We make camera modules, small boards and moulded parts on our own lines, and want a first finished product for home-goods shops.
It is an indoor Wi-Fi camera, aimed by hand, in the shape of a small round-headed robot with two pointed ears, on its own stand.

1. Volume is 60,000 a year. It is a low-priced product, so cost matters a great deal. We can carry tooling more easily than hand work.
2. White body, dark face, and no screws in sight in normal use.
3. At most 80 mm wide over the ears and 115 mm tall with the head upright. It may take up 70 x 50 mm of shelf.
4. At most 150 g without its lead, for small-parcel post.
5. One hand pans it all round and tilts it at least 70 degrees from upright in any direction, without tools. It then stays put under its own weight and the drag of the supply lead, which we take as 0.01 N m.
6. A tug on the head must not break anything.
7. It must not tip over when it is aimed or when the lead drags. Customers won't drill their shelves.
8. A 1280 x 960 picture over 2.4 GHz Wi-Fi, by day and to 5 m in the dark without lighting up the room, with sound both ways.
9. It runs on 5 V and draws at most 3.25 W, from a micro-USB B lead whose grip measures up to 10.6 x 8.5 mm.
10. It records to a microSD card, 15 x 11 x 1 mm, which the customer changes without opening the housing.
11. It runs day and night in dry rooms from 0 to 35 °C.
12. We must be able to open the head for repair with a screwdriver and close it again undamaged.

---

**Seventy degrees of tilt rules out a socket**

The joint decides the rest, so I start there. I want one ball joint, since a swivel and a yoke would put arms round a head that should look like a plain ball, and a tug would load their pins.

The obvious joint is a plastic socket snapped over a ball. To be captive it must reach past the ball's equator, say to 95 degrees from the joint's axis. Even if the ball ran down to a 12.5 mm stem, its surface would end 164 degrees from the top, so the tilt would stop at 69 degrees, with the foot still in the way. It also has to be forced apart before it lets go.

So a magnet holds the head on from one side only. A 46 mm ball sits in a shallow steel cup in the head's underside. A rubber ring at the cup's rim slides on the ball about 35 degrees off the joint's axis, and a 13 x 2 mm N35 disc sits in the middle, 0.5 mm clear of the ball. The ball's upper half is a 1 mm ABS skin over a drawn steel dome, 0.8 mm thick. From magnet to steel that makes 0.5 + 1 + 0.15 mm of glue gap, 1.65 mm on the axis. The cup carries the flux back to its rim.

I estimate the pull at 9 N, still to be tested. The ring then presses with 9 / cos 35° = 11 N. With an assumed friction of 0.6 and a mean lever of 21 mm it slips at 0.14 N m in tilt. About the joint's own axis the lever is 13 mm, which gives 0.09 N m. The head, at about 57 g and 44 mm from the ball's centre, asks 0.025 N m, and the lead 0.01. Hard plastic on plastic at 0.2 would hold only 0.046 N m against that 0.035, so the ring is EPDM. Aiming takes about 2 N at the head's far side.

The head can lean 80 degrees, and there it still clears the shelf by nearly 13 mm with an ear pointing down. Part of the cup's rim then hangs past the steel, so the pull drops. The aim holds down to about 2.3 N.

**A stand too light to stand alone**

Aiming puts 0.14 N m into the stand. To resist that by weight over a 22.5 mm lever would take 0.63 kg, four times the whole mass allowance. Leaned fully sideways, the camera rights itself with only about 0.005 N m by estimate, and the lead can drag with 0.01.

The foot is therefore stuck down with double-sided foam tape, 0.5 mm thick. Over a teardrop of 62 x 45 mm the section modulus is about 11,800 mm³, so aiming asks 12 kPa for a moment, or 19 when a 2 N push at the head's top adds 40 mm of lever. The leaning head and the lead's drag, 0.035 N m together, ask 3 kPa at the pad's edge for good; the camera's weight takes off about 0.6, which leaves 2.4. A 2.5 mm steel plate in the foot weighs 35 g, so the stand also stands unstuck if nothing drags on it.

One ST2.9 x 19 screw goes up through plate, foot and stem into the lower ball. The spigots of foot and ball stop 0.4 mm apart inside the stem, so the screw clamps the stem and not the spigots. A flat on each spigot keeps the stand from twisting.

The lead sets the stem's length. A grip 20 mm long with 10 mm of bend behind it ends 49.5 mm behind the ball's centre and 30.5 above it when the head is upright. Tilted 70 degrees straight back, that end lies 49.5 sin 70° - 30.5 cos 70° = 36 mm below the centre, and up to 38 when leaned a little sideways too. With the centre 30 mm above the shelf, the lead would touch at about 62 degrees. The stem therefore holds it at 40 mm, which leaves 4 mm under the lead, and 2 in the worst case.

**A black face that lets infrared out**

The head is a 57 mm sphere. Its main board, 34 x 36.5 mm, stands square to the lens and ends 0.5 mm above the cup's back. Behind a black visor sits a ring-shaped lamp board with six 850 nm emitters. The visor is polycarbonate that looks black and passes infrared.

If the lens also looked through the visor, light scattered inside the visor would fog the night picture. So an opaque ABS bezel runs from the lamp board out through the visor, with its own clear window and a foam ring squeezed from 3 to 2 mm against the lens. The bezel is screwed to the lamp board, which takes the foam's push, so the visor carries nothing and can simply snap on.

**Closing the head out of sight**

The shells part in a plane through both ears, so each half pulls straight off its core along the lens axis. Two closing screws stand in wells under the visor. Four visor tabs catch barbs in the front shell, and unclipping them is the way in for repair. That takes about 25 N by estimate, which is hard to pull by a rim only 1 mm proud. So the visor's lower edge has a notch, 4 mm wide and 1 mm high, for a 3 x 0.5 mm screwdriver, and a dent in the front shell leads the blade in.

The cup's flange is trapped in a groove between the shells, with two flats that stop it turning. The shells also nip the rubber ring, so the cup can't rattle.

At 60,000 a year the shells, ball, stem, foot and bezel are moulded in ABS, with 0.6 degrees of draft on most inner features. The dome and cup are drawn from DC01. The foot plate and heat spreader are stamped.

**Ports and leads**

A level board in the rear shell carries the micro-USB socket, card socket, reset switch and speaker amplifier. Grooves, two forks beside the USB socket and two washer-head screws take the plugging forces. The plug's grip goes into a 12 x 9 mm pocket, and the card is pushed from a finger scoop of 14 x 10 mm.

Power enters the head directly, so no wire crosses the joint and it needs no stop. One twelve-way lead joins the two shells and lets them lie open side by side. The antenna sticks inside the front shell's upper part, away from the steel cup.

**Two watts in a small ball**

The main board gives off about 1.5 W and the lamps 0.5 W. Soft pads join the processor and the Wi-Fi module to a 0.8 mm aluminium channel, and that to the cup. Seventeen slots in the rear shell let air through. Some 0.35 W leaves through stand and vents. The other 1.65 W, at about 0.1 W/K from shells to room, warms the shells some 16 K above it. I estimate the board at 34 K above the room by day and 38 K by night.

**Order of assembly**

Boards are soldered and tested first, and the lens is focused on the main board. The front shell takes antenna, microphone, lamp board with bezel, cup, main board and heat spreader, all from its open back. The rear shell takes speaker and port board. The leads are plugged in, the head is closed and screwed, and the visor snaps on. The stand is screwed from below and its crown bonded on. The head then drops onto the ball.

**Against the brief**

The model doesn't yet have the main board's new routing, which is called for below.

- Volume: the processes suit it. Cost: not costed, nor is the hand work timed. With 17 screws and eight plugs to place, both must be worked out before tools are ordered.
- Looks: met. The screws lie under the visor, inside the head and under the foot.
- Size: met, at 70 mm wide (80 allowed), 40 + 44 + 28.5 = 112.5 mm tall (115) and 62 x 45 mm on the shelf (70 x 50).
- Mass: about 127 g by estimate, under 150; to be weighed.
- Aim: without the lead the range is met, with full pan and 80 degrees against the 70 asked. With it, 70 degrees any way isn't shown yet: in the worst case only 40 - 38 = 2 mm is left under a lead whose grip and bend are assumed. The real one must be measured before release. If it reaches further, the stem must grow, and the height limit leaves 2.5 mm for that. Holding has four times the needed torque by estimate; it is to be tested, above all at full tilt.
- Tug: the head comes off at about 9 N. Its fall from a shelf is to be tested.
- Tipping: not shown yet. The tape's 2.4 kPa must be set against its maker's rating for lasting loads before release, and its creep is to be tested. Moving the stand costs a new pad.
- Picture, 5 m at night, Wi-Fi and sound: missed until the main board is routed again. The pin orders of processor, image sensor and Wi-Fi module must first be set from their data sheets, and both must be done before boards are ordered. All of it is then to be tested.
- Supply: to be tested. The current budget, 5 V x 0.65 A = 3.25 W, lies right at the limit, with nothing left for tolerances. If a prototype draws more, the speaker's loudest setting must come down. The plug's grip, at most 10.6 x 8.5 mm, fits its 12 x 9 mm pocket.
- Card: to be tested. It stands 0.5 mm above the scoop's floor and needs a push of 0.8 mm to spring out, so the last 0.3 mm takes a fingernail.
- Room temperature: to be tested. At 35 °C the board reaches about 35 + 38 = 73 °C by night. An image sensor rated to 70 °C would limit the room to about 32 °C, so we buy a grade rated to 85 °C, which leaves 12 K and may cost more. Before the main board is routed again, the ratings of processor, flash and Wi-Fi module must be checked against the same 73 °C. A prototype still needs a thermocouple.
- Repair: to be tested. The screws allow it, and a screwdriver in the notch lifts the visor. The blade bears on the front shell as it does so, and mustn't mark it.

design.py (build123d, millimetres) builds the pieces and their assembly, and ends with product, the parts list, where each made piece names the folder of its shop programs. Its other words: bodies: what moves as one, the first standing still; joins: how the copies of a body hold; joints: a tree, each at 0 in the pose drawn; holds_by: the pair that keeps a setting, or hand, or load; cables: drawn only; order: each copy with the way it comes from, and how far; show: about six seconds of the product at work; yearly: how many are made in a year; spec: the ratings, loads, sizes and flows of such a product; drives: what moves each axis. Part 1 of 2:

FILE: design.py
"""Spherical Wi-Fi camera on a magnetic ball stand. The head is aimed by hand and lifts off."""
import functools
import math

from build123d import *


BALL_R, BALL_Z = 23, 40  # high enough for the lead to clear the shelf with the head tilted 70 degrees back
REACH = 44  # from the ball's centre to the head's
LEAN, SWING = 56, 9
MOST_LEAN = 80  # from upright, any way
MOST_TILT = round(math.degrees(math.acos(math.cos(math.radians(MOST_LEAN)) / math.cos(math.radians(LEAN)))))
DRAFT = 0.6
PLAY = 0.15  # a side, between mouldings and where glue goes

# ---- Foot
FOOT_R, TAIL_R, FOOT_L = 22.5, 17.5, 62
TAIL_X = FOOT_L - FOOT_R - TAIL_R
FOOT_Z0, FOOT_Z1, FOOT_EDGE = 0.5, 4.3, 0.9
MOUND_R, MOUND_TOP_R, MOUND_Z = 21, 7, 7
DIMPLE_X, DIMPLE_D, DIMPLE_DEEP = -9, 1, 0.4
FOOT_RIM, PLATE_T, PLATE_PLAY, PLATE_SINK, PAD_INSET, PAD_HOLE = 1.8, 2.5, 0.6, 6.3, 0.3, 7
HUB_R, FOOT_RIBS, RIB = 6.8, 6, 1.1
PAD_T, FOOT_WALL = FOOT_Z0, FOOT_Z1 - FOOT_Z0 - PLATE_T

# ---- Stem
STEM_D, STEM_Z0, STEM_Z1, STEM_LINE = 12.5, 6.4, 24.5, 0.15
STEM_BORE, STEM_FLAT, SPIGOT_Z, SPIGOT_GAP = 7.6, 3, 9, 0.4  # the spigots stand apart, so that the screw clamps the stem
STAND_SCREW, STAND_HEAD, STAND_PITCH, STAND_CLEAR, STAND_PILOT = (2.9, 19), (5.5, 1.7), 1.1, 3.3, 2.1  # ISO 7050 ST2.9

# ---- Ball
BALL_EDGE, BALL_SEAM = 2, 0.15
BALL_WALL, SKIN, DOME_T, DOME_SKIRT, DOME_PLAY = 1.5, 1, 0.8, 2, 0.3
BALL_BOSS_R, BALL_BOSS_Z, BALL_RIBS = 3.1, 32, 6
DOME_R = BALL_R - SKIN - PLAY

# ---- Head. Its pieces have their origin at its centre: z along the lens, y up, x through the ears.
HEAD_R, SEAM = 28.5, 0.2
EYE_Y = -1  # lens and visor lie a little under the middle
EAR_SPAN, EAR_TIP_R, EAR_ANGLE, EAR_DROOP = 70, 3.5, 42, 3
EAR_BASE_R, EAR_NECK_R, EAR_STEP = 11.2, 6.4, 0.5
PINHOLE_D, PINHOLE_Y = 1.2, 15  # microphone below the lens, status lamp above it
WALL, LIP_R, LIP_T, LIP_H, LIP_EAR_GAP, LIP_LOW_Y = 1.8, 26.4, 0.95, 1.5, 20, -20
ROOM_R = HEAD_R - WALL

# ---- Visor, and the bezel that stands in it
VISOR_H, VISOR_END_Z, VISOR_CORNER, VISOR_PROUD, VISOR_EDGE = 22.6, 12, 6.5, 1, 0.5
VISOR_T, LEDGE = 1.8, 1.5
VISOR_R = HEAD_R + VISOR_PROUD
LEDGE_R = VISOR_R - VISOR_T
TAB_X, TAB_Y, TAB_Z, TAB_W, TAB_T, TAB_BAR, TAB_EYE = 19.2, 6, 7, 4.2, 1, 1.4, (2, 2.4)  # snap tabs
BARB, BARB_T, BARB_LAND, BARB_IN, BARB_OUT = 0.45, 1.2, 0.3, 22, 60  # its ramps, in degrees from the way in
TABS_AT = [(i * TAB_X, EYE_Y + j * TAB_Y) for i in (-1, 1) for j in (-1, 1)]
NOTCH_X, NOTCH_W, NOTCH_IN, NOTCH_OUT, NOTCH_H = 12, 4, 1.2, 4, 1  # for a screwdriver, at the visor's lower edge; it ends over the ledge
BEZEL_D, DISH_D, DISH_Z, DISH_FLARE, APERTURE_D, APERTURE_Z = 15, 13, 27.6, 20, 9, 27.2
NECK_Z, BEZEL_T, BEZEL_SCREW_AT, BEZEL_BOSS_H = 27.1, 1.05, 7.4, 5.4
WINDOW_D, WINDOW_T, WINDOW_Z = 13, 0.5, 26.2
SEAL_D, SEAL_T, SEAL_FITTED = 15, 3, 2
BEZEL_HOLES = [(side * BEZEL_SCREW_AT, side * BEZEL_SCREW_AT) for side in (-1, 1)]

# ---- Cup, magnet and friction ring. Their origin is the ball's top, and z points into the head.
OPENING_R, RING_R = 13.75, 12.65
RING_SQUEEZE, RING_GRIP = 0.1, 0.15  # on the ball, and between the shells
MAGNET_D, MAGNET_MARK, CUP_FLOOR_R, CUP_MOUTH_R = 13, 1.6, 7.4, 11.3
MAGNET_T, MAGNET_GAP, CUP_DEPTH = 2, 0.5, 4.45
CUP_T, CUP_BEND, FLANGE_R, FLANGE_FLAT, COLLAR_T, COLLAR_R = 1, 2, 14.6, 14.1, 1.3, 13.6
CUP_Y = BALL_R - REACH
FLOOR_Z = MAGNET_GAP + MAGNET_T
FLANGE_Z = FLOOR_Z - CUP_DEPTH

# ---- Screws and bosses in the head
CLOSE_SCREW, CLOSE_CLEAR, CLOSE_PILOT = (2.2, 9.5), 2.5, 1.7
CLOSE_X, CLOSE_Z, WELL_D, WELL_WALL, WELL_FLOOR, CLOSE_BOSS_D, CLOSE_DEEP = 21, -4, 4.6, 1, 1.6, 4.4, 12
BOARD_SCREW, BOARD_CLEAR, BOARD_PILOT, POST_D = (1.7, 5), 2, 1.3, 3.8
PORT_SCREW, PORT_WASHER, PORT_PITCH = (1.7, 6), (5.5, 0.5), 0.65
CLOSE_AT = [(side * CLOSE_X, EYE_Y) for side in (-1, 1)]

# ---- Main board and lamp board, measured from the lens axis
MAIN_W, MAIN_Y0, MAIN_Y1, MAIN_CORNERS, MAIN_T, MAIN_Z, MAIN_PITCH, MAIN_DEEP = 34, -16, 20.5, (2.5, 6), 1.2, 5, 27, 9
MAIN_HOLES = [(i * MAIN_PITCH / 2, j * MAIN_PITCH / 2) for i in (-1, 1) for j in (-1, 1)]
LAMP_R, LAMP_BORE, LAMP_T, LAMP_Z, LAMP_DEEP, POST_NOTCH_R, MIC_NOTCH_R = 17.8, 15, 1, 16.8, 4.6, 2.8, 4.2
LAMP_HOLES = [(-7.5, 13.2), (7.5, -13.2)]
CHIP, CHIP_T, RADIO_AT = 10, 0.9, (0.6, 13.3)

# ---- Heat spreader, measured from the lens axis, and its soft pads, which are squeezed by a quarter
SPREADER_Z, SPREADER_T, SPREADER_W, SPREADER_WAIST, SPREADER_TOP, SPREADER_CORNER = 1, 0.8, 30, 23, 21, 0.5
WING_L, WING_TIP_W, ARM_X, ARM_Y, ARM_W, ARM_DEEP = 13.5, 21, 19.7, 11, 4.6, 7
GAP_PAD_T, STRIP_PAD, STRIP_FITTED = 2.5, (10, 6, 1.5), 1.1
SPREADER_LOW = CUP_Y + FLOOR_Z + CUP_T + STRIP_FITTED - EYE_Y
SPREADER_HOLES = [(side * ARM_X, side * ARM_Y) for side in (-1, 1)]

# ---- Lens, M12 x 0.5, in its holder
LENS_D, LENS_PITCH, LENS_L, LENS_HEAD_D, LENS_HEAD_L, LENS_GLASS_D, GLASS_SAG, GLASS_T = 12, 0.5, 14, 14, 4.5, 7, 0.9, 1
LENS_NOSE_D, LENS_NOSE_L = 8.6, 1.4  # it stands close behind the window, which leaves 44 degrees of view to each side; the sensor's corners need 40
LENS_Z = WINDOW_Z - WINDOW_T - SEAL_FITTED
HOLDER_W, HOLDER_BASE, HOLDER_H, HOLDER_D, HOLDER_PITCH, HOLDER_EAR, HOLDER_ROOM = 16, 4.5, 10, 14, 18, 4, (13.6, 2.5)
COIL_W, COIL_L = 8, 4
HOLDER_HOLES = [(side * HOLDER_PITCH / 2, 0) for side in (-1, 1)]

# ---- Port board, parts downward: its x is the head's x and its y the head's z
USB_X, USB_POCKET, USB_FLOOR_Z = 9, (12, 9, 1.2), -19.5  # the pocket takes the largest micro-USB grip, 10.6 x 8.5
PORT_Y, PORT_T, PORT_W, PORT_FRONT, PORT_SHOULDER, PORT_REAR, PORT_CORNER_X, TONGUE_W = -8, 1, 40, -3, -14, -22, 16, 15.7
USB_W, USB_H, USB_L, USB_OVER, POCKET_WALL = 7.5, 2.5, 5, 0.85, 1.1  # micro-USB type B
USB_Y, USB_EDGE = PORT_Y - USB_H / 2, USB_FLOOR_Z + POCKET_WALL + 0.05
CARD_SOCKET_X, CARD_SOCKET, CARD_OFFSET, CARD_MOUTH = -6.3, (13.85, 16.15, 1.68), -0.425, (11.2, 1.05)  # Hirose DM3AT
CARD_DEEP, CARD_STROKE = 13.6, 0.8  # how far the 15 mm card lies in it, and the further push that frees it
CARD_SLOT, CARD_WALL, CARD_FUNNEL, SCOOP = (11.5, 1.3), 0.9, 0.5, (14, 10, 4)
CARD_X, CARD_Y, SCOOP_Z = CARD_SOCKET_X + CARD_OFFSET, PORT_Y - CARD_SOCKET[2] / 2, PORT_REAR - CARD_WALL
RESET_AT, RESET_BODY = (CARD_X, -19.3), (3, 2.5, 1.2)  # on the board's upper face
GUIDE_X, GUIDE_PLAY, FORK_PITCH, FORK_Z, CLAMP_X, CLAMP_PROUD, CLAMP_DEEP = 18.3, 0.05, 11, -15.5, 21.8, 0.15, 8.5
PORT_MID = PORT_Y + PORT_T / 2
CLAMP_AT = [(side * CLAMP_X, PORT_MID) for side in (-1, 1)]

# ---- Sound, radio and air
SPEAKER_D, SPEAKER_T, SPEAKER_BACK, SPEAKER_Y, SPEAKER_Z, SPEAKER_RIM = 20, 3, (9, 1.5), 6, -19.8, 1.2
GRILLE_PITCH, GRILLE_RINGS = 3, (1, 2)
MIC_D, MIC_T, BOOT_D, BOOT_L, BOOT_NOSE, BOOT_HOLE, MIC_Z, SOCKET_T = 4, 1.5, 5.4, 3, 0.8, 3, 19.4, 1
MIC_Y, FUNNEL_L, BOOT_GRIP, BOOT_STRETCH = EYE_Y - PINHOLE_Y, 2.8, 0.25, 0.06
ANTENNA, ANTENNA_T, ANTENNA_TILT = (22, 9), 0.2, 120
VENT, VENT_Z, OUTLET_R, OUTLETS, OUTLET_STEP = (3.6, 1.1), -11.5, 22, 9, 7.5
INLET_X, INLET_Y, INLETS, INLET_PITCH = 14.2, 1.5, 4, 2.5

# ---- Lead sockets, JST SH, 1 mm pitch: (ways, x, y, turn, on the board's underside)
SH_PITCH, SH_W, SH_H, SH_WALL, SH_FLOOR, PLUG_H, PLUG_GRIP = 1, 2.9, 4.25, 0.5, 1.3, 6.3, 0.02
MAIN_SOCKETS = {"lamps": (5, -14.3, -1.5, 90, True), "filter": (2, -13.4, -6.6, 90, False), "ports": (12, 14.3, 0, -90, True)}
LAMP_SOCKETS = {"lamps": (5, -12.8, 2, 90, True), "microphone": (2, 12.8, -2.5, -90, True)}
PORT_SOCKETS = {"ports": (12, -4, -8, 180, True), "speaker": (2, 8, -9, 0, True)}
AERIAL_AT, AERIAL_SOCKET, AERIAL_PLUG = (-9, 17.3), (2.6, 0.35, 2, 1.25), (2.6, 3, 2.4)  # U.FL, under the main board
WIRE_D = 0.5
CLIP_ANGLE, CLIP_R, CLIP_Z, CLIP_GAP = 154, 22.8, 1.5, 1.25  # for the five-way lead

UP = (Align.CENTER, Align.CENTER, Align.MIN)
DOWN = (Align.CENTER, Align.CENTER, Align.MAX)
FAR = 100


def across(radius, x):
    """The other coordinate of a point on a circle."""
    return math.sqrt(radius**2 - x**2)


def on_head(points):
    return [(x, y + EYE_Y) for x, y in points]


# ================================================================ Stand
def foot_outline(inset=0.0):
    """A teardrop: two circles and their tangents."""
    big, small = FOOT_R - inset, TAIL_R - inset
    lean = math.asin((FOOT_R - TAIL_R) / TAIL_X)
    sin, cos = math.sin(lean), math.cos(lean)
    with BuildSketch() as outline:
        with BuildLine():
            nose = ThreePointArc((big * sin, big * cos), (-big, 0), (big * sin, -big * cos))
            tail = ThreePointArc((TAIL_X + small * sin, -small * cos), (TAIL_X + small, 0), (TAIL_X + small * sin, small * cos))
            Line(nose @ 1, tail @ 0)
            Line(tail @ 1, nose @ 0)
        make_face()
    return outline.sketch


def mound(drop=0.0):
    """The swelling round the stem."""
    top, base = MOUND_Z - drop, FOOT_Z1 - drop
    with BuildPart() as swelling:
        with BuildSketch(Plane.XZ):
            with BuildLine():
                Polyline((MOUND_R, base), (MOUND_R, base - 0.5), (0, base - 0.5), (0, top), (MOUND_TOP_R, top))
                crown = TangentArc((MOUND_TOP_R, top), (MOUND_R - (MOUND_R - MOUND_TOP_R) / 3, base + (top - base) / 3), tangent=(1, 0))
                TangentArc(crown @ 1, (MOUND_R, base), tangent=crown % 1)
            make_face()
        revolve(axis=Axis.Z)
    return swelling.part


def keyed(less=0.0):
    """The stem's bore and the spigots in it: round, with one flat."""
    with BuildSketch() as section:
        Circle(STEM_BORE / 2 - less)
        with Locations((STEM_FLAT - less, 0)):
            Rectangle(STEM_BORE, STEM_BORE, align=(Align.MIN, Align.CENTER), mode=Mode.SUBTRACT)
    return section.sketch


def make_foot():
    ceiling = FOOT_Z1 - FOOT_WALL
    with BuildPart() as hollow:
        add(mound(FOOT_WALL))
        split(bisect_by=Plane.XY.offset(ceiling))
        extrude(Pos(0, 0, ceiling) * foot_outline(FOOT_RIM), amount=-ceiling)
        with Locations((0, 0, ceiling)):
            Cylinder(HUB_R, MOUND_Z, align=UP, mode=Mode.SUBTRACT)
            with PolarLocations(0, FOOT_RIBS, 30):
                Box(MOUND_R, RIB, MOUND_Z, align=(Align.MIN, Align.CENTER, Align.MIN), mode=Mode.SUBTRACT)
    with BuildPart() as foot:
        extrude(Pos(0, 0, FOOT_Z0) * foot_outline(), amount=FOOT_Z1 - FOOT_Z0, taper=2)
        fillet(foot.edges().group_by(Axis.Z)[-1], FOOT_EDGE)
        add(mound())
        add(hollow.part, mode=Mode.SUBTRACT)
        with Locations((DIMPLE_X, 0, MOUND_Z - DIMPLE_DEEP)):
            Cylinder(DIMPLE_D / 2, 2 * DIMPLE_DEEP, align=UP, mode=Mode.SUBTRACT)
        with Locations((0, 0, STEM_Z0)):  # the stem's seat
            Cylinder(STEM_D / 2 + PLAY, MOUND_Z, align=UP, mode=Mode.SUBTRACT)
        extrude(Pos(0, 0, STEM_Z0) * keyed(PLAY), amount=SPIGOT_Z - STEM_Z0)
        chamfer(foot.edges().group_by(Axis.Z)[-1], 0.3)
        Cylinder(STAND_CLEAR / 2, STEM_Z1, align=UP, mode=Mode.SUBTRACT)
    return foot.part


def make_foot_plate():
    """Takes the stem's screw, and gives the pad a flat face"""
    with BuildPart() as plate:
        extrude(foot_outline(FOOT_RIM + PLATE_PLAY), amount=PLATE_T)
        Hole(STAND_CLEAR / 2)
        Cone(PLATE_SINK / 2, STAND_CLEAR / 2, (PLATE_SINK - STAND_CLEAR) / 2, align=UP, mode=Mode.SUBTRACT)
    return plate.part


def make_foot_pad():
    """Foam tape that sticks on both faces, and fixes the stand to a shelf. Aiming the head, 0.14 N m, asks 12 kPa of it for a moment, and the lead 0.4 kPa for good"""
    with BuildPart() as pad:
        extrude(foot_outline(PAD_INSET), amount=PAD_T)
        Hole(PAD_HOLE / 2)  # for the screwdriver
    return pad.part


def make_stem():
    height = STEM_Z1 - STEM_Z0
    with BuildPart() as stem:
        with BuildSketch():
            Circle(STEM_D / 2)
        extrude(amount=height, taper=DRAFT)
        extrude(Pos(0, 0, height) * keyed(), amount=height, dir=(0, 0, -1), taper=-DRAFT, mode=Mode.SUBTRACT)
        for side in (0, 180):  # a fine upright line on each side
            with Locations(Rot(0, 0, side) * Pos(0, STEM_D / 2) * Rot(DRAFT, 0, 0) * Rot(0, 0, 45)):
                Box(STEM_LINE * math.sqrt(2), STEM_LINE * math.sqrt(2), 3 * height, mode=Mode.SUBTRACT)
    return stem.part


def make_lower_ball():
    """Its origin is the ball's centre."""
    bottom, inner, boss_top = STEM_Z1 - BALL_Z, BALL_R - BALL_WALL, BALL_BOSS_Z - BALL_Z
    floor, seat, spigot_end = bottom + BALL_WALL, -DOME_SKIRT - DOME_PLAY, SPIGOT_Z + SPIGOT_GAP - BALL_Z
    with BuildPart() as ribs:
        for k in range(BALL_RIBS):
            with BuildSketch(Plane.XY.offset(boss_top - 0.5)):
                with Locations(Rot(0, 0, (k + 0.5) * 360 / BALL_RIBS) * Pos(STAND_PILOT, 0)):
                    Rectangle(BALL_R, RIB, align=(Align.MIN, Align.CENTER))
            extrude(amount=boss_top - floor, dir=(0, 0, -1), taper=-DRAFT)
        Sphere(inner + BALL_WALL / 4, mode=Mode.INTERSECT)
    with BuildPart() as ball:
        with BuildSketch(Plane.XZ) as wall:
            with BuildLine():
                Line((0, bottom), (across(BALL_R, bottom), bottom))
                RadiusArc((across(BALL_R, bottom), bottom), (across(BALL_R, BALL_SEAM), -BALL_SEAM), -BALL_R)
                Polyline((across(BALL_R, BALL_SEAM), -BALL_SEAM), (BALL_R - BALL_SEAM, 0), (BALL_R - SKIN, 0), (BALL_R - SKIN - 0.05, seat), (across(inner, seat), seat))
                RadiusArc((across(inner, seat), seat), (across(inner, floor), floor), inner)
                Polyline((across(inner, floor), floor), (0, floor), (0, bottom))
            make_face()
            fillet(wall.vertices().group_by(Axis.Y)[0].sort_by(Axis.X)[-1], BALL_EDGE)
            fillet(wall.vertices().sort_by_distance((across(inner, floor), floor))[0], BALL_WALL / 2)
        revolve(axis=Axis.Z)
        with BuildSketch(Plane.XY.offset(floor)):
            Circle(BALL_BOSS_R)
        extrude(amount=boss_top - floor, taper=1)
        fillet(ball.edges().filter_by(GeomType.CIRCLE).filter_by(lambda edge: abs(edge.radius - BALL_BOSS_R) < 0.01), BALL_WALL / 4)
        add(ribs.part)
        extrude(Pos(0, 0, bottom) * keyed(PLAY), amount=bottom - spigot_end, dir=(0, 0, -1), taper=DRAFT)
        chamfer(ball.edges().group_by(Axis.Z)[0], 0.3)
        with BuildSketch(Plane.XY.offset(spigot_end)):
            Circle(STAND_PILOT / 2)
        extrude(amount=BALL_R, taper=-DRAFT, mode=Mode.SUBTRACT)
    return ball.part


def make_upper_ball():
    """A thin skin, so that the magnet comes close to the steel. Its origin is the ball's centre."""
    with BuildPart() as ball:
        with BuildSketch(Plane.XZ):
            with BuildLine():
                RadiusArc((0, BALL_R), (across(BALL_R, BALL_SEAM), BALL_SEAM), BALL_R)
                Polyline((across(BALL_R, BALL_SEAM), BALL_SEAM), (BALL_R - BALL_SEAM, 0), (BALL_R - SKIN, 0))
                RadiusArc((BALL_R - SKIN, 0), (0, BALL_R - SKIN), SKIN - BALL_R)
                Line((0, BALL_R - SKIN), (0, BALL_R))
            make_face()
        revolve(axis=Axis.Z)
    return ball.part


def make_steel_dome():
    """What the magnet pulls on. Its skirt lies under the magnet at full lean, and centres the ball's halves"""
    inner = DOME_R - DOME_T
    with BuildPart() as dome:
        with BuildSketch(Plane.XZ):
            with BuildLine():
                RadiusArc((0, DOME_R), (DOME_R, 0), DOME_R)
                Polyline((DOME_R, 0), (DOME_R, -DOME_SKIRT), (inner, -DOME_SKIRT), (inner, 0))
                RadiusArc((inner, 0), (0, inner), -inner)
                Line((0, inner), (0, DOME_R))
            make_face()
        revolve(axis=Axis.Z)
    return dome.part


# ================================================================ Head shells
@functools.cache
def head_skin(inset=0.0):
    """The ball with its two ears; with an inset, what lies that far inside it."""
    radius, tip_r, centre = HEAD_R - inset, EAR_TIP_R - inset, EAR_SPAN / 2 - EAR_TIP_R
    sin, cos = math.sin(math.radians(EAR_ANGLE)), math.cos(math.radians(EAR_ANGLE))
    shoulder, flank = Vector(centre + tip_r * sin, tip_r * cos), Vector(-cos, sin)
    with BuildPart() as skin:
        with BuildSketch() as half:
            with BuildLine():
                RadiusArc((centre + tip_r, 0), shoulder, -tip_r)
                if inset:
                    along = shoulder.dot(flank)
                    base = shoulder - flank * (along + math.sqrt(along**2 - shoulder.length**2 + radius**2))
                    Line(shoulder, base)
                else:
                    base = Vector(across(radius, EAR_BASE_R), EAR_BASE_R)
                    neck = shoulder + flank * ((EAR_NECK_R - shoulder.Y) / sin)
                    step = base + Vector(EAR_STEP * 0.7, -EAR_STEP)
                    Line(shoulder, neck)
                    TangentArc(neck, step, tangent=flank)
                    Polyline(step, (base.X, step.Y), base)
                ThreePointArc(base, (0, radius), (-base.X, base.Y))
                Polyline((-base.X, base.Y), (-base.X, 0), (centre + tip_r, 0))
            make_face()
        revolve(axis=Axis.X)
    right = skin.part.rotate(Axis.Z, -EAR_DROOP)
    with BuildPart() as head:
        add(right)
        split(bisect_by=Plane.YZ)
        mirror(about=Plane.YZ)
    return head.part


def visor_band(inset=0.0):
    """The visor's outline as seen from the side, drawn across the whole head."""
    with BuildPart() as band:
        with BuildSketch(Plane.YZ):
            with Locations((EYE_Y, VISOR_END_Z + inset)):
                RectangleRounded(VISOR_H - 2 * inset, HEAD_R, VISOR_CORNER - inset, align=(Align.CENTER, Align.MIN))
        extrude(amount=EAR_SPAN, both=True)
    return band.part


def blade_way():
    """Where a screwdriver goes in under the visor's lower edge, drawn through the whole front."""
    with BuildPart() as way_in:
        with Locations((NOTCH_X, EYE_Y - VISOR_H / 2 + NOTCH_IN, 0)):
            Box(NOTCH_W, NOTCH_IN + NOTCH_OUT, FAR, align=(Align.CENTER, Align.MAX, Align.MIN))
    return way_in.part


def flange_outline(play=0.0):
    """Two flats key the cup in the shells."""
    with BuildSketch() as outline:
        Circle(FLANGE_R + play)
        Rectangle(2 * (FLANGE_FLAT + play), FAR, mode=Mode.INTERSECT)
    return outline.sketch


CUP_PLANE = Plane((0, CUP_Y, 0), x_dir=(1, 0, 0), z_dir=(0, 1, 0))


def cup_way():
    """The opening in the head's underside, and the groove for the cup's flange."""
    with BuildPart() as way:
        with Locations(CUP_PLANE.offset(FLANGE_Z)):
            Cylinder(OPENING_R, HEAD_R, align=DOWN)
            Cylinder(COLLAR_R, CUP_DEPTH, align=UP)
        extrude(CUP_PLANE.offset(FLANGE_Z) * flange_outline(PLAY), amount=CUP_T + PLAY, dir=(0, 1, 0))
    return way.part


def half_shell(keep):
    """One half of the head, with its half of the collar that holds the cup."""
    with BuildPart() as room:
        add(head_skin(WALL))
        split(bisect_by=CUP_PLANE.offset(FLANGE_Z + CUP_T + COLLAR_T).rotated((-DRAFT if keep == Keep.TOP else DRAFT, 0, 0)))
    with BuildPart() as shell:
        add(head_skin())
        add(room.part, mode=Mode.SUBTRACT)
        add(cup_way(), mode=Mode.SUBTRACT)
        split(bisect_by=Plane.XY.offset(SEAM / 2 if keep == Keep.TOP else -SEAM / 2), keep=keep)
    return shell.part


def lip_outline(play=0.0):
    """Arcs round the rim that leave the ears and the cup free."""
    with BuildSketch() as arcs:
        Circle(LIP_R + LIP_T + play)
        Circle(LIP_R - play, mode=Mode.SUBTRACT)
        with Locations((0, EYE_Y)):
            Rectangle(FAR, LIP_EAR_GAP - 2 * play, mode=Mode.SUBTRACT)
        with Locations((0, LIP_LOW_Y - play)):
            Rectangle(FAR, FAR, align=(Align.CENTER, Align.MAX), mode=Mode.SUBTRACT)
    return arcs.sketch


def gusset(x, y, z):
    """A rib from a boss at x, y outward to the wall, from height z up."""
    with BuildPart() as rib:
        with BuildSketch(Plane.XY.offset(z)):
            with Locations(Pos(x, y) * Rot(0, 0, math.degrees(math.atan2(y, x)))):
                Rectangle(HEAD_R / 2, RIB - 0.1, align=(Align.MIN, Align.CENTER))
        extrude(amount=HEAD_R, taper=-DRAFT)
    return rib.part


def pilot(d, deep):
    """A cored hole for a thread-forming screw, with draft and a lead-in."""
    with BuildPart() as hole:
        with BuildSketch(Plane.XZ):
            Polygon((0, 0), (d / 2 + 0.35, 0), (d / 2 + 0.03, 0.3), (d / 2 + 0.03 - deep * math.tan(math.radians(DRAFT)), deep), (0, deep), align=None)
        revolve(axis=Axis.Z)
    return hole.part


def barb_slabs():
    """The thickness of the four ribs, with its draft, drawn across the whole head."""
    with BuildPart() as slabs:
        with BuildSketch(Plane.XY.offset(TAB_Z)):
            with Locations((0, EYE_Y)):
                with GridLocations(0, 2 * TAB_Y, 1, 2):
                    Rectangle(FAR, BARB_T)
        extrude(amount=HEAD_R, taper=-DRAFT)
    return slabs.part


def barbs():
    """Four ribs whose noses stand in the eyes of the visor's tabs. The visor goes on with 5 N, and comes off with 25"""
    face, seat = TAB_X + TAB_T / 2, TAB_Z + TAB_BAR
    way_in, way_out = math.tan(math.radians(BARB_IN)), math.tan(math.radians(BARB_OUT))
    nose, root = (face - BARB, seat + BARB / way_out), (face + PLAY, seat - PLAY / way_out)
    ramp = (root[0], nose[1] + BARB_LAND + (BARB + PLAY) / way_in)
    with BuildPart() as ribs:
        with BuildSketch(Plane.XZ):
            Polygon(root, (HEAD_R, root[1]), (HEAD_R, HEAD_R), (root[0] + 3 * PLAY, HEAD_R), ramp, (nose[0], nose[1] + BARB_LAND), nose, align=None)
            mirror(about=Plane.YZ)
        extrude(amount=HEAD_R, both=True)
        add(barb_slabs(), mode=Mode.INTERSECT)
    return ribs.part


def make_front_shell():
    with BuildPart() as tubes:  # round the closing screws, each tied into its ear
        with BuildSketch(Plane.XY.offset(CLOSE_Z)):
            with Locations(*CLOSE_AT):
                Circle(WELL_D / 2 + WELL_WALL)
        extrude(amount=HEAD_R, taper=-DRAFT)
        for x, y in CLOSE_AT:
            add(gusset(x, y, 1))
        add(head_skin(0.75 * WALL), mode=Mode.INTERSECT)
    posts = ((MAIN_Z, MAIN_HOLES, MAIN_DEEP), (LAMP_Z, LAMP_HOLES, LAMP_DEEP), (SPREADER_Z, SPREADER_HOLES, ARM_DEEP))
    with BuildPart() as inside:
        for z, places, _ in posts:
            with BuildSketch(Plane.XY.offset(z)):
                with Locations(*on_head(places)):
                    Circle(POST_D / 2)
            extrude(amount=HEAD_R, taper=-DRAFT)
        for x, y in on_head(MAIN_HOLES + SPREADER_HOLES):
            add(gusset(x, y, MAIN_Z + 2))
        with BuildSketch(Plane.XY.offset(MIC_Z - BOOT_L)):  # the microphone's socket
            with Locations((0, MIC_Y)):
                Circle(BOOT_D / 2 + SOCKET_T)
        extrude(amount=HEAD_R, taper=-DRAFT)
        with BuildSketch(Plane.XY.offset(CLIP_Z)):  # a clip that keeps the five-way lead out of the main board's way
            with Locations(*[Rot(0, 0, CLIP_ANGLE) * Pos(CLIP_R, side * (CLIP_GAP + RIB) / 2) for side in (-1, 1)]):
                Rectangle(HEAD_R / 4, RIB, align=(Align.MIN, Align.CENTER))
        extrude(amount=HEAD_R / 2, taper=-DRAFT)
        add(barbs())
        Sphere(ROOM_R + WALL / 4, mode=Mode.INTERSECT)
    with BuildPart() as lip:  # its root runs out in the wall
        root = across(ROOM_R, LIP_R - PLAY) + 0.5
        extrude(Pos(0, 0, SEAM) * lip_outline(2 * PLAY), amount=root, dir=(0, 0, 1))
        Cone(LIP_R - 0.02, LIP_R - PLAY, root + 2 * SEAM, align=UP, mode=Mode.SUBTRACT)
        extrude(Pos(0, 0, SEAM) * lip_outline(), amount=LIP_H + SEAM, dir=(0, 0, -1))
    with BuildPart() as recess:
        add(visor_band(-PLAY))
        add(blade_way())
        Sphere(LEDGE_R, mode=Mode.SUBTRACT)
    with BuildPart() as shell:
        add(half_shell(Keep.TOP))
        add(inside.part)
        add(tubes.part)
        add(recess.part, mode=Mode.SUBTRACT)
        add(visor_band(LEDGE), mode=Mode.SUBTRACT)
        add(lip.part)
        with BuildSketch(Plane.XY.offset(CLOSE_Z + WELL_FLOOR)):  # the closing screws are reached with the visor unclipped
            with Locations(*CLOSE_AT):
                Circle(WELL_D / 2)
        extrude(amount=HEAD_R, taper=-DRAFT, mode=Mode.SUBTRACT)
        with Locations(*CLOSE_AT):
            Cylinder(CLOSE_CLEAR / 2, HEAD_R, mode=Mode.SUBTRACT)
        for z, places, deep in posts:
            with Locations(*[(x, y, z) for x, y in on_head(places)]):
                add(pilot(BOARD_PILOT, deep), mode=Mode.SUBTRACT)
        with BuildSketch(Plane.XY.offset(MIC_Z)):
            with Locations((0, MIC_Y)):
                Circle(BOOT_D / 2)
        extrude(amount=BOOT_L, dir=(0, 0, -1), taper=-DRAFT, mode=Mode.SUBTRACT)
        with Locations((0, MIC_Y, MIC_Z)):
            Cone(BOOT_HOLE / 2, PINHOLE_D / 2, FUNNEL_L, align=UP, mode=Mode.SUBTRACT)
        with Locations((0, MIC_Y), (0, EYE_Y + PINHOLE_Y)):
            Cylinder(PINHOLE_D / 2, HEAD_R, align=UP, mode=Mode.SUBTRACT)
    return shell.part


def pinholes():
    """Seen from behind: the reset hole and the speaker's grille"""
    with BuildSketch() as openings:
        with Locations((RESET_AT[0], PORT_Y + PORT_T + RESET_BODY[2] / 2)):  # it is pressed with a pin
            Circle(PINHOLE_D / 2)
        with Locations((0, SPEAKER_Y)):
            Circle(PINHOLE_D / 2)
            for ring in GRILLE_RINGS:
                with PolarLocations(ring * GRILLE_PITCH, 6 * ring):
                    Circle(PINHOLE_D / 2)
    return openings.sketch


def vents():
    """Air comes in beside the speaker's grille and leaves above it"""
    with BuildPart() as slots:
        with BuildSketch(Plane.XY.offset(VENT_Z)):
            with Locations((0, INLET_Y)):
                with GridLocations(2 * INLET_X, INLET_PITCH, 2, INLETS):
                    SlotOverall(*VENT)
            with PolarLocations(OUTLET_R, OUTLETS, 90 - (OUTLETS - 1) * OUTLET_STEP / 2, OUTLETS * OUTLET_STEP):
                SlotOverall(*VENT)
        extrude(amount=HEAD_R + VENT_Z, dir=(0, 0, -1), taper=-DRAFT)
    return slots.part


def usb_pocket(more=0.0):
    """Room for the plug's grip; with more, the walls round it."""
    width, height, corner = USB_POCKET
    with BuildPart() as pocket:
        with BuildSketch(Plane.XY.offset(USB_FLOOR_Z + more)):
            with Locations((USB_X, USB_Y)):
                RectangleRounded(width + 2 * more, height + 2 * more, corner + more)
        extrude(amount=HEAD_R, dir=(0, 0, -1), taper=-DRAFT)
    return pocket.part


def card_slot():
    """For a microSD card, 11 x 1: a funnel, and a land that ends at the socket's mouth"""
    with BuildPart() as slot:
        with BuildSketch(Plane.XY.offset(SCOOP_Z + CARD_FUNNEL)) as land:
            with Locations((CARD_X, CARD_Y)):
                Rectangle(*CARD_SLOT)
        extrude(amount=CARD_WALL)
        extrude(land.sketch, amount=CARD_FUNNEL, dir=(0, 0, -1), taper=-45)
    return slot.part


def card_scoop(more=0.0):
    """Room for a fingertip. The card stands 0.5 above its floor; a push lets it spring out by 4 more. With more, the walls round it"""
    width, height, corner = SCOOP
    with BuildPart() as scoop:
        with BuildSketch(Plane.XY.offset(SCOOP_Z + more)):
            with Locations((CARD_X, CARD_Y)):
                RectangleRounded(width + 2 * more, height + 2 * more, corner + more)
        extrude(amount=HEAD_R, dir=(0, 0, -1), taper=-DRAFT)
    return scoop.part


def port_outline(play=0.0):
    """The port board, with a tongue under the card socket."""
    side, left, right = PORT_W / 2 + play, CARD_SOCKET_X - TONGUE_W / 2 - play, CARD_SOCKET_X + TONGUE_W / 2 + play
    front = side + 2 * play  # the grooves open toward their mouths
    with BuildSketch() as outline:
        Polygon((front, PORT_FRONT), (-front, PORT_FRONT), (-side, PORT_SHOULDER), (left, PORT_REAR), (right, PORT_REAR), (right, USB_EDGE),
                (PORT_CORNER_X + play, USB_EDGE), (side, PORT_SHOULDER), align=None)
        fillet(outline.vertices().sort_by_distance((right, USB_EDGE))[0], 0.5)
    return outline.sketch


def port_way():
    """The grooves that the port board slides in, and the bay where it and the card socket butt against the wall"""
    half, length = PORT_T / 2 + GUIDE_PLAY, PORT_FRONT - PORT_REAR
    with BuildPart() as way:
        with BuildSketch(Plane.XY.offset(PORT_REAR)):
            with Locations((0, PORT_MID)):
                Rectangle(FAR, 2 * half)
        extrude(amount=length, taper=-DRAFT)
        extrude(Plane.XZ * port_outline(PLAY), amount=HEAD_R, both=True, mode=Mode.INTERSECT)
        with BuildSketch(Plane.XY.offset(PORT_REAR)):
            with Locations((CARD_SOCKET_X, CARD_Y)):
                Rectangle(CARD_SOCKET[0] + 2 * PLAY, CARD_SOCKET[2] + 2 * PLAY)
        extrude(amount=USB_L, taper=-DRAFT)
    return way.part


def make_rear_shell():
    with BuildPart() as inside:
        with BuildSketch(Plane.XY.offset(CLOSE_Z)):  # bosses for the closing screws
            with Locations(*CLOSE_AT):
                Circle(CLOSE_BOSS_D / 2)
        extrude(amount=HEAD_R, dir=(0, 0, -1), taper=-DRAFT)
        with BuildSketch(Plane.XY.offset(SPEAKER_Z + SPEAKER_T)):  # the speaker's seat
            with Locations((0, SPEAKER_Y)):
                Circle(SPEAKER_D / 2 + 0.1 + SPEAKER_RIM)
        extrude(amount=HEAD_R, dir=(0, 0, -1), taper=-DRAFT)
        with BuildSketch(Plane.XY.offset(SPEAKER_Z)):
            with Locations((0, SPEAKER_Y)):
                Circle(SPEAKER_D / 2 + 0.1)
        extrude(amount=SPEAKER_T, taper=-DRAFT, mode=Mode.SUBTRACT)
        with BuildSketch(Plane.XY.offset(SPEAKER_Z)):
            with Locations((0, SPEAKER_Y)):
                Circle(SPEAKER_D / 2 - SPEAKER_RIM)
        extrude(amount=HEAD_R, dir=(0, 0, -1), taper=DRAFT, mode=Mode.SUBTRACT)
        with BuildSketch(Plane.XY.offset(PORT_FRONT - CLAMP_PROUD)):  # guides for the port board, which end in bosses for the screws that clamp it
            with Locations(*CLAMP_AT):
                Circle(POST_D / 2)
            with Locations((0, PORT_MID)):
                with GridLocations(CLAMP_X + GUIDE_X, 0, 2, 1):
                    Rectangle(CLAMP_X - GUIDE_X, POST_D)
        extrude(amount=HEAD_R, dir=(0, 0, -1), taper=-DRAFT)
        with BuildSketch(Plane.XY.offset(FORK_Z)):  # forks that hold the board's edge on both sides of the USB socket
            with Locations((USB_X, PORT_MID)):
                with GridLocations(FORK_PITCH, 0, 2, 1):
                    Rectangle(RIB, POST_D)
        extrude(amount=FORK_Z - USB_FLOOR_Z, dir=(0, 0, -1), taper=-DRAFT)
        add(usb_pocket(POCKET_WALL))
        add(card_scoop(CARD_WALL))
        add(head_skin(0.75 * WALL), mode=Mode.INTERSECT)
    with BuildPart() as shell:
        add(half_shell(Keep.BOTTOM))
        add(inside.part)
        extrude(lip_outline(PLAY), amount=LIP_H, dir=(0, 0, -1), mode=Mode.SUBTRACT)  # the lip bears on its floor, so the shells can't rock
        add(usb_pocket(), mode=Mode.SUBTRACT)
        add(card_scoop(), mode=Mode.SUBTRACT)
        add(port_way(), mode=Mode.SUBTRACT)
        with BuildSketch(Plane.XY.offset(USB_FLOOR_Z)):
            with Locations((USB_X, USB_Y)):
                RectangleRounded(USB_W + 2 * PLAY, USB_H + 2 * PLAY, 0.8)
        extrude(amount=USB_L, mode=Mode.SUBTRACT)
        add(card_slot(), mode=Mode.SUBTRACT)
        extrude(Pos(0, 0, CLOSE_Z) * pinholes(), amount=HEAD_R, dir=(0, 0, -1), mode=Mode.SUBTRACT)
        add(vents(), mode=Mode.SUBTRACT)
        with Locations(*[Pos(x, y, CLOSE_Z) * Rot(180, 0, 0) for x, y in CLOSE_AT]):
            add(pilot(CLOSE_PILOT, CLOSE_DEEP), mode=Mode.SUBTRACT)
        with Locations(*[Pos(x, y, PORT_FRONT - CLAMP_PROUD) * Rot(180, 0, 0) for x, y in CLAMP_AT]):
            add(pilot(BOARD_PILOT, CLAMP_DEEP), mode=Mode.SUBTRACT)
    return shell.part


def bezel_body(play=0.0):
    """A tube from the lamp board, a cone that leads the visor on, and a neck through the visor."""
    neck, tube, slope = BEZEL_D / 2 + play, SEAL_D / 2 + PLAY + BEZEL_T + play, math.tan(math.radians(DRAFT))
    shoulder = NECK_Z + play - (tube - neck)
    with BuildPart() as body:
        with BuildSketch(Plane.XZ):
            Polygon((0, LAMP_Z), (tube + slope * (shoulder - LAMP_Z), LAMP_Z), (tube, shoulder), (neck, NECK_Z + play), (neck, VISOR_R + 1), (0, VISOR_R + 1), align=None)
        revolve(axis=Axis.Z)
    return body.part


def tab_eyes():
    """The openings in the visor's tabs, drawn across the whole head."""
    with BuildPart() as eyes:
        with BuildSketch(Plane.YZ):
            with Locations((EYE_Y, TAB_Z + TAB_BAR + TAB_EYE[1] / 2)):
                with GridLocations(2 * TAB_Y, 0, 2, 1):
                    RectangleRounded(*TAB_EYE, 0.3)
        extrude(amount=FAR, both=True)
    return eyes.part


def make_visor():
    """Black to the eye and clear to infrared. It snaps on by four tabs, and carries nothing."""
    with BuildPart() as tabs:
        with BuildSketch(Plane.XY.offset(TAB_Z)):
            with Locations(*TABS_AT):
                Rectangle(TAB_T, TAB_W)
        extrude(amount=HEAD_R, taper=-DRAFT)
        chamfer(tabs.edges().group_by(Axis.Z)[0].filter_by(Axis.Y), 0.25)
        add(tab_eyes(), mode=Mode.SUBTRACT)
        Sphere(LEDGE_R + VISOR_T / 4, rotation=(90, 0, -90), mode=Mode.INTERSECT)
    with BuildPart() as notch:
        add(blade_way())
        Sphere(LEDGE_R + NOTCH_H, rotation=(90, 0, -90), mode=Mode.INTERSECT)
    with BuildPart() as visor:
        Sphere(VISOR_R, rotation=(90, 0, -90))
        add(visor_band(), mode=Mode.INTERSECT)
        fillet(visor.faces().filter_by(GeomType.SPHERE).edges(), VISOR_EDGE)
        Sphere(LEDGE_R, rotation=(90, 0, -90), mode=Mode.SUBTRACT)
        add(notch.part, mode=Mode.SUBTRACT)
        add(tabs.part)
        with Locations((0, EYE_Y)):
            add(bezel_body(PLAY), mode=Mode.SUBTRACT)
    return visor.part


def make_lens_bezel():
    """Filled with carbon black, so that no infrared passes. It walls the lens and its window off from the lamps, from their board out to the visor's face."""
    bore, seat, slope = SEAL_D / 2 + PLAY, WINDOW_Z - WINDOW_T, math.tan(math.radians(DRAFT))
    flare = DISH_D / 2 + (VISOR_R - DISH_Z) * math.tan(math.radians(DISH_FLARE))
    with BuildPart() as bezel:
        add(bezel_body())
        with Locations((0, -EYE_Y)):
            Sphere(VISOR_R, rotation=(90, 0, -90), mode=Mode.INTERSECT)
        with BuildSketch(Plane.XY.offset(LAMP_Z)):  # it is screwed to the lamp board, which takes the foam's push
            with Locations(*BEZEL_HOLES):
                Circle(POST_D / 2)
        extrude(amount=BEZEL_BOSS_H, taper=DRAFT)
        with BuildSketch(Plane.XZ):  # bore, window seat, aperture and dish
            Polygon((0, LAMP_Z), (bore + slope * (seat - LAMP_Z), LAMP_Z), (bore, seat), (WINDOW_D / 2 + PLAY, seat), (WINDOW_D / 2 + PLAY, WINDOW_Z), (APERTURE_D / 2, WINDOW_Z),
                    (APERTURE_D / 2, APERTURE_Z), (DISH_D / 2, DISH_Z), (flare, VISOR_R), (0, VISOR_R + 1), align=None)
        revolve(axis=Axis.Z, mode=Mode.SUBTRACT)
        with Locations(*[(x, y, LAMP_Z) for x, y in BEZEL_HOLES]):
            add(pilot(BOARD_PILOT, LAMP_DEEP), mode=Mode.SUBTRACT)
    return bezel.part


def make_lens_window():
    with BuildPart() as window:
        Cylinder(WINDOW_D / 2, WINDOW_T, align=UP)
    return window.part


def make_light_seal():
    """Foam between window and lens"""
    with BuildPart() as seal:
        Cylinder(SEAL_D / 2, SEAL_T, align=UP)
        Hole(APERTURE_D / 2)
    return seal.part


# ================================================================ Magnetic seat
def cup_face(offset=0.0):
    """The cup's section from the axis outward: its hollow face, or with CUP_T its back."""
    shift = offset * math.tan(math.atan2(CUP_DEPTH, CUP_MOUTH_R - CUP_FLOOR_R) / 2)
    with BuildLine() as line:
        Polyline((0, FLOOR_Z + offset), (CUP_FLOOR_R + shift, FLOOR_Z + offset), (CUP_MOUTH_R + shift, FLANGE_Z + offset), (2 * FLANGE_R, FLANGE_Z + offset))
        fillet(line.vertices().sort_by(Axis.X)[2], CUP_BEND + CUP_T - offset)
        fillet(line.vertices().sort_by(Axis.X)[1], CUP_BEND + offset)
    return line.line


def make_cup():
    """Carries the magnet's flux back to the rim."""
    with BuildPart() as cup:
        with BuildSketch(Plane.XZ):
            with BuildLine():
                add([cup_face(), cup_face(CUP_T)])
                Line((0, FLOOR_Z), (0, FLOOR_Z + CUP_T))
                Line((2 * FLANGE_R, FLANGE_Z), (2 * FLANGE_R, FLANGE_Z + CUP_T))
            make_face()
        revolve(axis=Axis.Z)
        extrude(flange_outline(), amount=HEAD_R, both=True, mode=Mode.INTERSECT)
    return cup.part


def make_friction_ring():
    """The only piece of the head that touches the ball. The shells close on it, so that the cup doesn't rattle."""
    outer, seat = OPENING_R + RING_GRIP, BALL_R - RING_SQUEEZE
    low_in, low_out = [(r, across(seat, r) - BALL_R) for r in (RING_R, OPENING_R - 0.35)]
    with BuildPart() as ring:
        with BuildSketch(Plane.XZ):
            with BuildLine():
                Polyline(low_in, (RING_R, FLANGE_Z), (outer, FLANGE_Z), (outer, FLANGE_Z - 0.7), (OPENING_R - 0.05, low_out[1]), low_out)
                RadiusArc(low_out, low_in, -seat)
            make_face()
        revolve(axis=Axis.Z)
    return ring.part


def make_magnet():
    with BuildPart() as magnet:
        Cylinder(MAGNET_D / 2, MAGNET_T, align=UP)
        chamfer(magnet.edges().filter_by(GeomType.CIRCLE), 0.2)
        Cone(MAGNET_MARK / 2, 0.2, 0.3, align=UP, mode=Mode.SUBTRACT)  # marks the north pole
    return magnet.part


# ================================================================ Boards and what they carry
def make_main_board():
    with BuildPart() as board:
        with BuildSketch() as outline:
            with Locations((0, MAIN_Y0)):
                Rectangle(MAIN_W, MAIN_Y1 - MAIN_Y0, align=(Align.CENTER, Align.MIN))
            fillet(outline.vertices().group_by(Axis.Y)[0], MAIN_CORNERS[0])
            fillet(outline.vertices().group_by(Axis.Y)[-1], MAIN_CORNERS[1])
            with Locations(*MAIN_HOLES, *HOLDER_HOLES):
                Circle(BOARD_CLEAR / 2, mode=Mode.SUBTRACT)
        extrude(amount=MAIN_T)
    return board.part


def make_lamp_board():
    with BuildPart() as board:
        with BuildSketch():
            Circle(LAMP_R)
            Rectangle(MAIN_W, FAR, mode=Mode.INTERSECT)
            with Locations(*MAIN_HOLES):
                Circle(POST_NOTCH_R, mode=Mode.SUBTRACT)
            with Locations((0, -PINHOLE_Y)):
                Circle(MIC_NOTCH_R, mode=Mode.SUBTRACT)
            Circle(LAMP_BORE / 2, mode=Mode.SUBTRACT)
            with Locations(*LAMP_HOLES, *BEZEL_HOLES):
                Circle(BOARD_CLEAR / 2, mode=Mode.SUBTRACT)
        extrude(amount=LAMP_T)
    return board.part


def make_port_board():
    with BuildPart() as board:
        extrude(port_outline(), amount=PORT_T)
    return board.part


def make_processor():
    with BuildPart() as chip:
        Box(CHIP, CHIP, CHIP_T, align=UP)
    return chip.part


def make_gap_pad():
    with BuildPart() as pad:
        Box(CHIP, CHIP, GAP_PAD_T, align=UP)
    return pad.part


def make_strip_pad():
    with BuildPart() as pad:
        Box(*STRIP_PAD, align=UP)
    return pad.part


def make_heat_spreader():
    """A channel over the main board, with a waist between the sockets and two arms for its screws. One wing lies on the cup, the other under the vents."""
    edge, waist, arm_end, arm_in, arm_out = SPREADER_W / 2, SPREADER_WAIST / 2, ARM_X + ARM_W / 2, ARM_Y - ARM_W / 2, ARM_Y + ARM_W / 2
    flank = [(edge, -FAR), (edge, -arm_in), (waist, -arm_in), (waist, arm_in), (arm_end, arm_in), (arm_end, arm_out), (edge, arm_out), (edge, FAR)]
    span, bend = SPREADER_TOP - SPREADER_LOW, 2 * SPREADER_T
    with BuildPart() as spreader:
        with BuildSketch(Plane.YZ):
            with Locations((SPREADER_LOW + span / 2, -WING_L)):
                RectangleRounded(span, 2 * WING_L, bend)
                RectangleRounded(span - bend, 2 * WING_L - bend, SPREADER_T, mode=Mode.SUBTRACT)
                Rectangle(FAR, FAR, align=(Align.CENTER, Align.MAX), mode=Mode.SUBTRACT)
        extrude(amount=HEAD_R, both=True)
        with BuildSketch() as plan:
            Polygon(*flank, *[(-x, -y) for x, y in flank], align=None)
            fillet(plan.vertices(), SPREADER_CORNER)
            with Locations(*SPREADER_HOLES):
                Circle(BOARD_CLEAR / 2, mode=Mode.SUBTRACT)
        extrude(amount=HEAD_R, both=True, mode=Mode.INTERSECT)
        with BuildSketch(Plane.XZ):  # the wings narrow with the shell
            Polygon((edge, -bend), (WING_TIP_W / 2, -WING_L), (edge, -WING_L), align=None)
            mirror(about=Plane.YZ)
        extrude(amount=HEAD_R, both=True, mode=Mode.SUBTRACT)
    return spreader.part


def make_lens_holder():
    """With the infrared-cut filter and its coil."""
    with BuildPart() as holder:
        with BuildSketch():
            RectangleRounded(HOLDER_W, HOLDER_W, 1)
            SlotCenterToCenter(HOLDER_PITCH, HOLDER_EAR)
            with Locations((0, -HOLDER_W / 2)):
                RectangleRounded(COIL_W, 2 * COIL_L, 1)
        extrude(amount=HOLDER_BASE)
        Cylinder(HOLDER_D / 2, HOLDER_H, align=UP)
        Box(HOLDER_ROOM[0], HOLDER_ROOM[0], HOLDER_ROOM[1], align=UP, mode=Mode.SUBTRACT)
        with Locations((0, 0, HOLDER_BASE - 0.5)):
            Cylinder(LENS_D / 2, HOLDER_H, align=UP, mode=Mode.SUBTRACT)
        Hole(LENS_GLASS_D / 2)
        with Locations(*HOLDER_HOLES):
            Hole(BOARD_PILOT / 2)
    return holder.part


def make_lens():
    """Its origin is the middle of the shoulder that the foam lies on."""
    with BuildPart() as lens:
        Cylinder(LENS_D / 2, LENS_L, align=DOWN)
        Cylinder(LENS_HEAD_D / 2, LENS_HEAD_L, align=DOWN)
        chamfer(lens.edges().group_by(Axis.Z)[0], 0.4)
        Cylinder(LENS_NOSE_D / 2, LENS_NOSE_L, align=UP)
        with Locations((0, 0, LENS_NOSE_L)):
            Cone(LENS_GLASS_D / 2, LENS_NOSE_D / 2 - 0.2, GLASS_SAG, align=DOWN, mode=Mode.SUBTRACT)
            Cylinder(LENS_GLASS_D / 2, GLASS_SAG + GLASS_T, align=DOWN, mode=Mode.SUBTRACT)
        Hole(LENS_GLASS_D / 4)
    return lens.part


def make_lens_glass():
    """The lens's front element. Its origin is its vertex."""
    with BuildPart() as glass:
        with BuildSketch(Plane.XZ):
            with BuildLine():
                TangentArc((0, 0), (LENS_GLASS_D / 2, -GLASS_SAG), tangent=(1, 0))
                Polyline((LENS_GLASS_D / 2, -GLASS_SAG), (LENS_GLASS_D / 2, -GLASS_SAG - GLASS_T), (0, -GLASS_SAG - GLASS_T), (0, 0))
            make_face()
        revolve(axis=Axis.Z)
    return glass.part


def make_socket(ways):
    with BuildPart() as socket:
        Box((ways + 2) * SH_PITCH, SH_W, SH_H, align=UP)
        with Locations((0, 0, SH_FLOOR)):
            Box((ways + 2) * SH_PITCH - 2 * SH_WALL, SH_W - 2 * SH_WALL, SH_H, align=UP, mode=Mode.SUBTRACT)
            with Locations((0, SH_W / 2 - SH_WALL)):  # keyway
                Box(SH_PITCH, SH_WALL, SH_H, align=UP, mode=Mode.SUBTRACT)
    return socket.part


def make_plug(ways):
    with BuildPart() as plug:
        with Locations((0, 0, SH_FLOOR)):
            Box((ways + 2) * SH_PITCH - 2 * SH_WALL + PLUG_GRIP, SH_W - 2 * SH_WALL + PLUG_GRIP, PLUG_H - SH_FLOOR, align=UP)
            with Locations((0, SH_W / 2 - SH_WALL)):  # key
                Box(SH_PITCH - 0.1, SH_WALL - 0.1, PLUG_H - SH_FLOOR, align=UP)
        with Locations((0, 0, PLUG_H)):
            Box((ways + 2) * SH_PITCH, SH_W - 2 * SH_WALL + PLUG_GRIP, 0.6, align=DOWN)
    return plug.part


def make_aerial_socket():
    side, base, d, height = AERIAL_SOCKET
    with BuildPart() as socket:
        Box(side, side, base, align=UP)
        Cylinder(d / 2, height, align=UP)
    return socket.part

def make_aerial_plug():
    """Its lead leaves toward +x."""
    d, length, height = AERIAL_PLUG
    with BuildPart() as plug:
        with Locations((0, 0, height)):
            Cylinder(d / 2, height - AERIAL_SOCKET[1], align=DOWN)
            Box(length, 1.2, 1.1, align=(Align.MIN, Align.CENTER, Align.MAX))
        Cylinder((AERIAL_SOCKET[2] - PLUG_GRIP) / 2, AERIAL_SOCKET[3], align=UP, mode=Mode.SUBTRACT)
    return plug.part


def make_usb_socket():
    """Takes a micro-USB B plug, 6.9 x 1.8. Its mouth is at its origin and faces -y."""
    with BuildPart() as socket:
        with BuildSketch(Plane.XZ):
            with Locations((0, USB_H / 2)):
                RectangleRounded(USB_W, USB_H, 0.7)
        extrude(amount=-USB_L)
        with BuildSketch(Plane.XZ):
            with Locations((0, USB_H / 2)):
                RectangleRounded(USB_W - 0.6, USB_H - 0.6, 0.4)
                with Locations((0, -0.3)):
                    Rectangle(5, 0.6, mode=Mode.SUBTRACT)
        extrude(amount=-3.6, mode=Mode.SUBTRACT)
    return socket.part


def make_card_socket():
    """Push-push, for a microSD card, 11 x 1. Its mouth is at its origin and faces -y."""
    width, length, height = CARD_SOCKET
    with BuildPart() as socket:
        Box(width, length, height, align=(Align.CENTER, Align.MIN, Align.MIN))
        with Locations((CARD_OFFSET, 0, height / 2)):
            Box(CARD_MOUTH[0], 2 * (CARD_DEEP + CARD_STROKE), CARD_MOUTH[1], mode=Mode.SUBTRACT)
        chamfer(socket.faces().sort_by(Axis.Y)[0].inner_wires()[0].edges(), 0.2)
    return socket.part


def make_reset_switch():
    width, length, height = RESET_BODY
    with BuildPart() as switch:
        Box(width, length, height, align=UP)
        with Locations((0, -length / 2, height / 2)):
            Box(1.7, 1.4, 0.7)
    return switch.part


def make_speaker():
    """Its face is at its origin."""
    with BuildPart() as speaker:
        Cylinder(SPEAKER_D / 2, SPEAKER_T, align=UP)
        Cylinder(SPEAKER_BACK[0] / 2, SPEAKER_T + SPEAKER_BACK[1], align=UP)
        Cone(SPEAKER_D / 2 - SPEAKER_RIM, SPEAKER_BACK[0] / 2, 1, align=UP, mode=Mode.SUBTRACT)
    return speaker.part


def make_microphone():
    with BuildPart() as capsule:
        Cylinder(MIC_D / 2, MIC_T, align=DOWN)
    return capsule.part


def make_microphone_boot():
    """Its nose is at its origin. It is a little tight in its socket and on the capsule."""
    with BuildPart() as boot:
        Cylinder((BOOT_D + BOOT_GRIP) / 2, BOOT_L, align=DOWN)
        chamfer(boot.edges().group_by(Axis.Z)[-1], 0.3)
        with Locations((0, 0, -BOOT_NOSE)):
            Cylinder(MIC_D / 2 / (1 + BOOT_STRETCH), BOOT_L, align=DOWN, mode=Mode.SUBTRACT)
        Hole(BOOT_HOLE / 2)
    return boot.part


def make_antenna():
    """A flexible circuit, as it lies on the shell."""
    with BuildPart() as antenna:
        Sphere(ROOM_R, rotation=(90, 0, 90))
        Sphere(ROOM_R - ANTENNA_T, rotation=(90, 0, 90), mode=Mode.SUBTRACT)
        Box(*ANTENNA, HEAD_R, align=DOWN, mode=Mode.INTERSECT)
    return antenna.part


def make_screw(d, length):
    """Pan-head screw for plastics."""
    head_d, head_h, tip = 1.9 * d, 0.83 * d, 0.8 * d
    with BuildPart() as screw:
        with BuildSketch(Plane.XZ):
            Polygon((0, -length), (0.1 * d, -length), (d / 2, tip - length), (d / 2, 0), (head_d / 2, 0), (head_d / 2, 0.58 * head_h), (head_d / 3, head_h), (0, head_h), align=None)
        revolve(axis=Axis.Z)
        with Locations((0, 0, head_h)):
            with PolarLocations(0, 2, angular_range=180):
                Box(d, d / 5, 0.55 * head_h, align=DOWN, mode=Mode.SUBTRACT)
    return screw.part


def make_port_screw():
    """Its washer head laps over the port board's edge."""
    with BuildPart() as screw:
        add(make_screw(*PORT_SCREW))
        Cylinder(PORT_WASHER[0] / 2, PORT_WASHER[1], align=UP)
    return screw.part


def make_stand_screw():
    """Countersunk tapping screw. Its origin is the middle of its head's top."""
    (d, length), (head_d, head_h) = STAND_SCREW, STAND_HEAD
    with BuildPart() as screw:
        with BuildSketch(Plane.XZ):
            Polygon((0, -length), (0.1 * d, -length), (d / 2, 0.8 * d - length), (d / 2, -head_h), (head_d / 2, (head_d - d) / 2 - head_h), (head_d / 2, 0), (0, 0), align=None)
        revolve(axis=Axis.Z)
        with PolarLocations(0, 2, angular_range=180):
            Box(d, d / 5, 0.6 * head_h, align=DOWN, mode=Mode.SUBTRACT)
    return screw.part


# ================================================================ Where things stand
FLIP = Rot(180, 0, 0)
STAND = Rot(0, 0, -SWING)
BALL = STAND * Pos(0, 0, BALL_Z)
HEAD = BALL * Rot(0, 0, SWING - 90) * Rot(-LEAN, 0, 0) * Pos(0, 0, REACH) * Rot(90, 0, 0)
EYE = HEAD * Pos(0, EYE_Y)
CUP = HEAD * CUP_PLANE.location
MAIN = EYE * Pos(0, 0, MAIN_Z - MAIN_T)
LAMP = EYE * Pos(0, 0, LAMP_Z - LAMP_T)
PORT = HEAD * Pos(0, PORT_Y + PORT_T, 0) * Rot(90, 0, 0)
PORT_TOP = PORT * Pos(0, 0, PORT_T)
SPEAKER = HEAD * Pos(0, SPEAKER_Y, SPEAKER_Z)
MIC = HEAD * Pos(0, MIC_Y, MIC_Z - BOOT_NOSE)
AERIAL = HEAD * Rot(ANTENNA_TILT, 0, 0)
SPREADER = EYE * Pos(0, 0, SPREADER_Z)
CLIP = HEAD * Rot(0, 0, CLIP_ANGLE) * Pos(CLIP_R + CLIP_GAP, 0, CLIP_Z)
STRIP_PADS = [SPREADER * Pos(*RADIO_AT), SPREADER * Pos(0, SPREADER_LOW, -2 * SPREADER_T - STRIP_PAD[1] / 2) * Rot(90, 0, 0)]  # on the Wi-Fi module, and on the cup


def socket_place(board, thickness, socket):
    ways, x, y, turn, under = socket
    return board * Pos(x, y, 0 if under else thickness) * Rot(0, 0, turn) * Rot(0, 180 * under, 0)


ON_MAIN = {name: socket_place(MAIN, MAIN_T, socket) for name, socket in MAIN_SOCKETS.items()}
ON_LAMP = {name: socket_place(LAMP, LAMP_T, socket) for name, socket in LAMP_SOCKETS.items()}
ON_PORT = {name: socket_place(PORT, PORT_T, socket) for name, socket in PORT_SOCKETS.items()}
ON_AERIAL = MAIN * Pos(*AERIAL_AT) * FLIP * Rot(0, 0, -90)
TWO_WAY = [ON_MAIN["filter"], ON_LAMP["microphone"], ON_PORT["speaker"]]
FIVE_WAY = [ON_MAIN["lamps"], ON_LAMP["lamps"]]
TWELVE_WAY = [ON_MAIN["ports"], ON_PORT["ports"]]


def point(place, *xyz):
    return [round(v, 3) for v in (place * Pos(*xyz)).position]


def way(place, *xyz):
    return [round(v, 5) for v in ((place * Pos(*xyz)).position - place.position).normalized()]


def stop_at(place, xyz, heading):
    return ["head", point(place, *xyz), way(place, *heading)]


def at_plug(place, offset, heading):
    """Where a wire leaves (heading 1) or enters (heading -1) a plug. Pin 1 has the lowest offset in every plug, and each lead runs pin to pin."""
    return stop_at(place, (offset * SH_PITCH, 0, PLUG_H), (0, 0, heading))


def in_clip(offset, x, z, heading):
    """The five wires lie two abreast."""
    shift = offset * WIRE_D / 2
    return stop_at(CLIP, (x - shift * heading[2], (offset % 2 - 0.5) * WIRE_D, z + shift * heading[0]), heading)


def wires(colours, route):
    """A lead of single wires; route gives the way of the wire that lies so many pitches off the middle."""
    return [{"d": WIRE_D, "finish": f"{colour} plastic", "through": route(k - (len(colours) - 1) / 2)} for k, colour in enumerate(colours)]


def made(name, material, finish):
    return {name: {"folder": name.lower().replace(" ", "_"), "material": material, "finish": finish}}


def bought(name, what, material, finish, grams, **more):
    return {name: {"bought": what, "material": material, "finish": finish, "grams": grams, **more}}
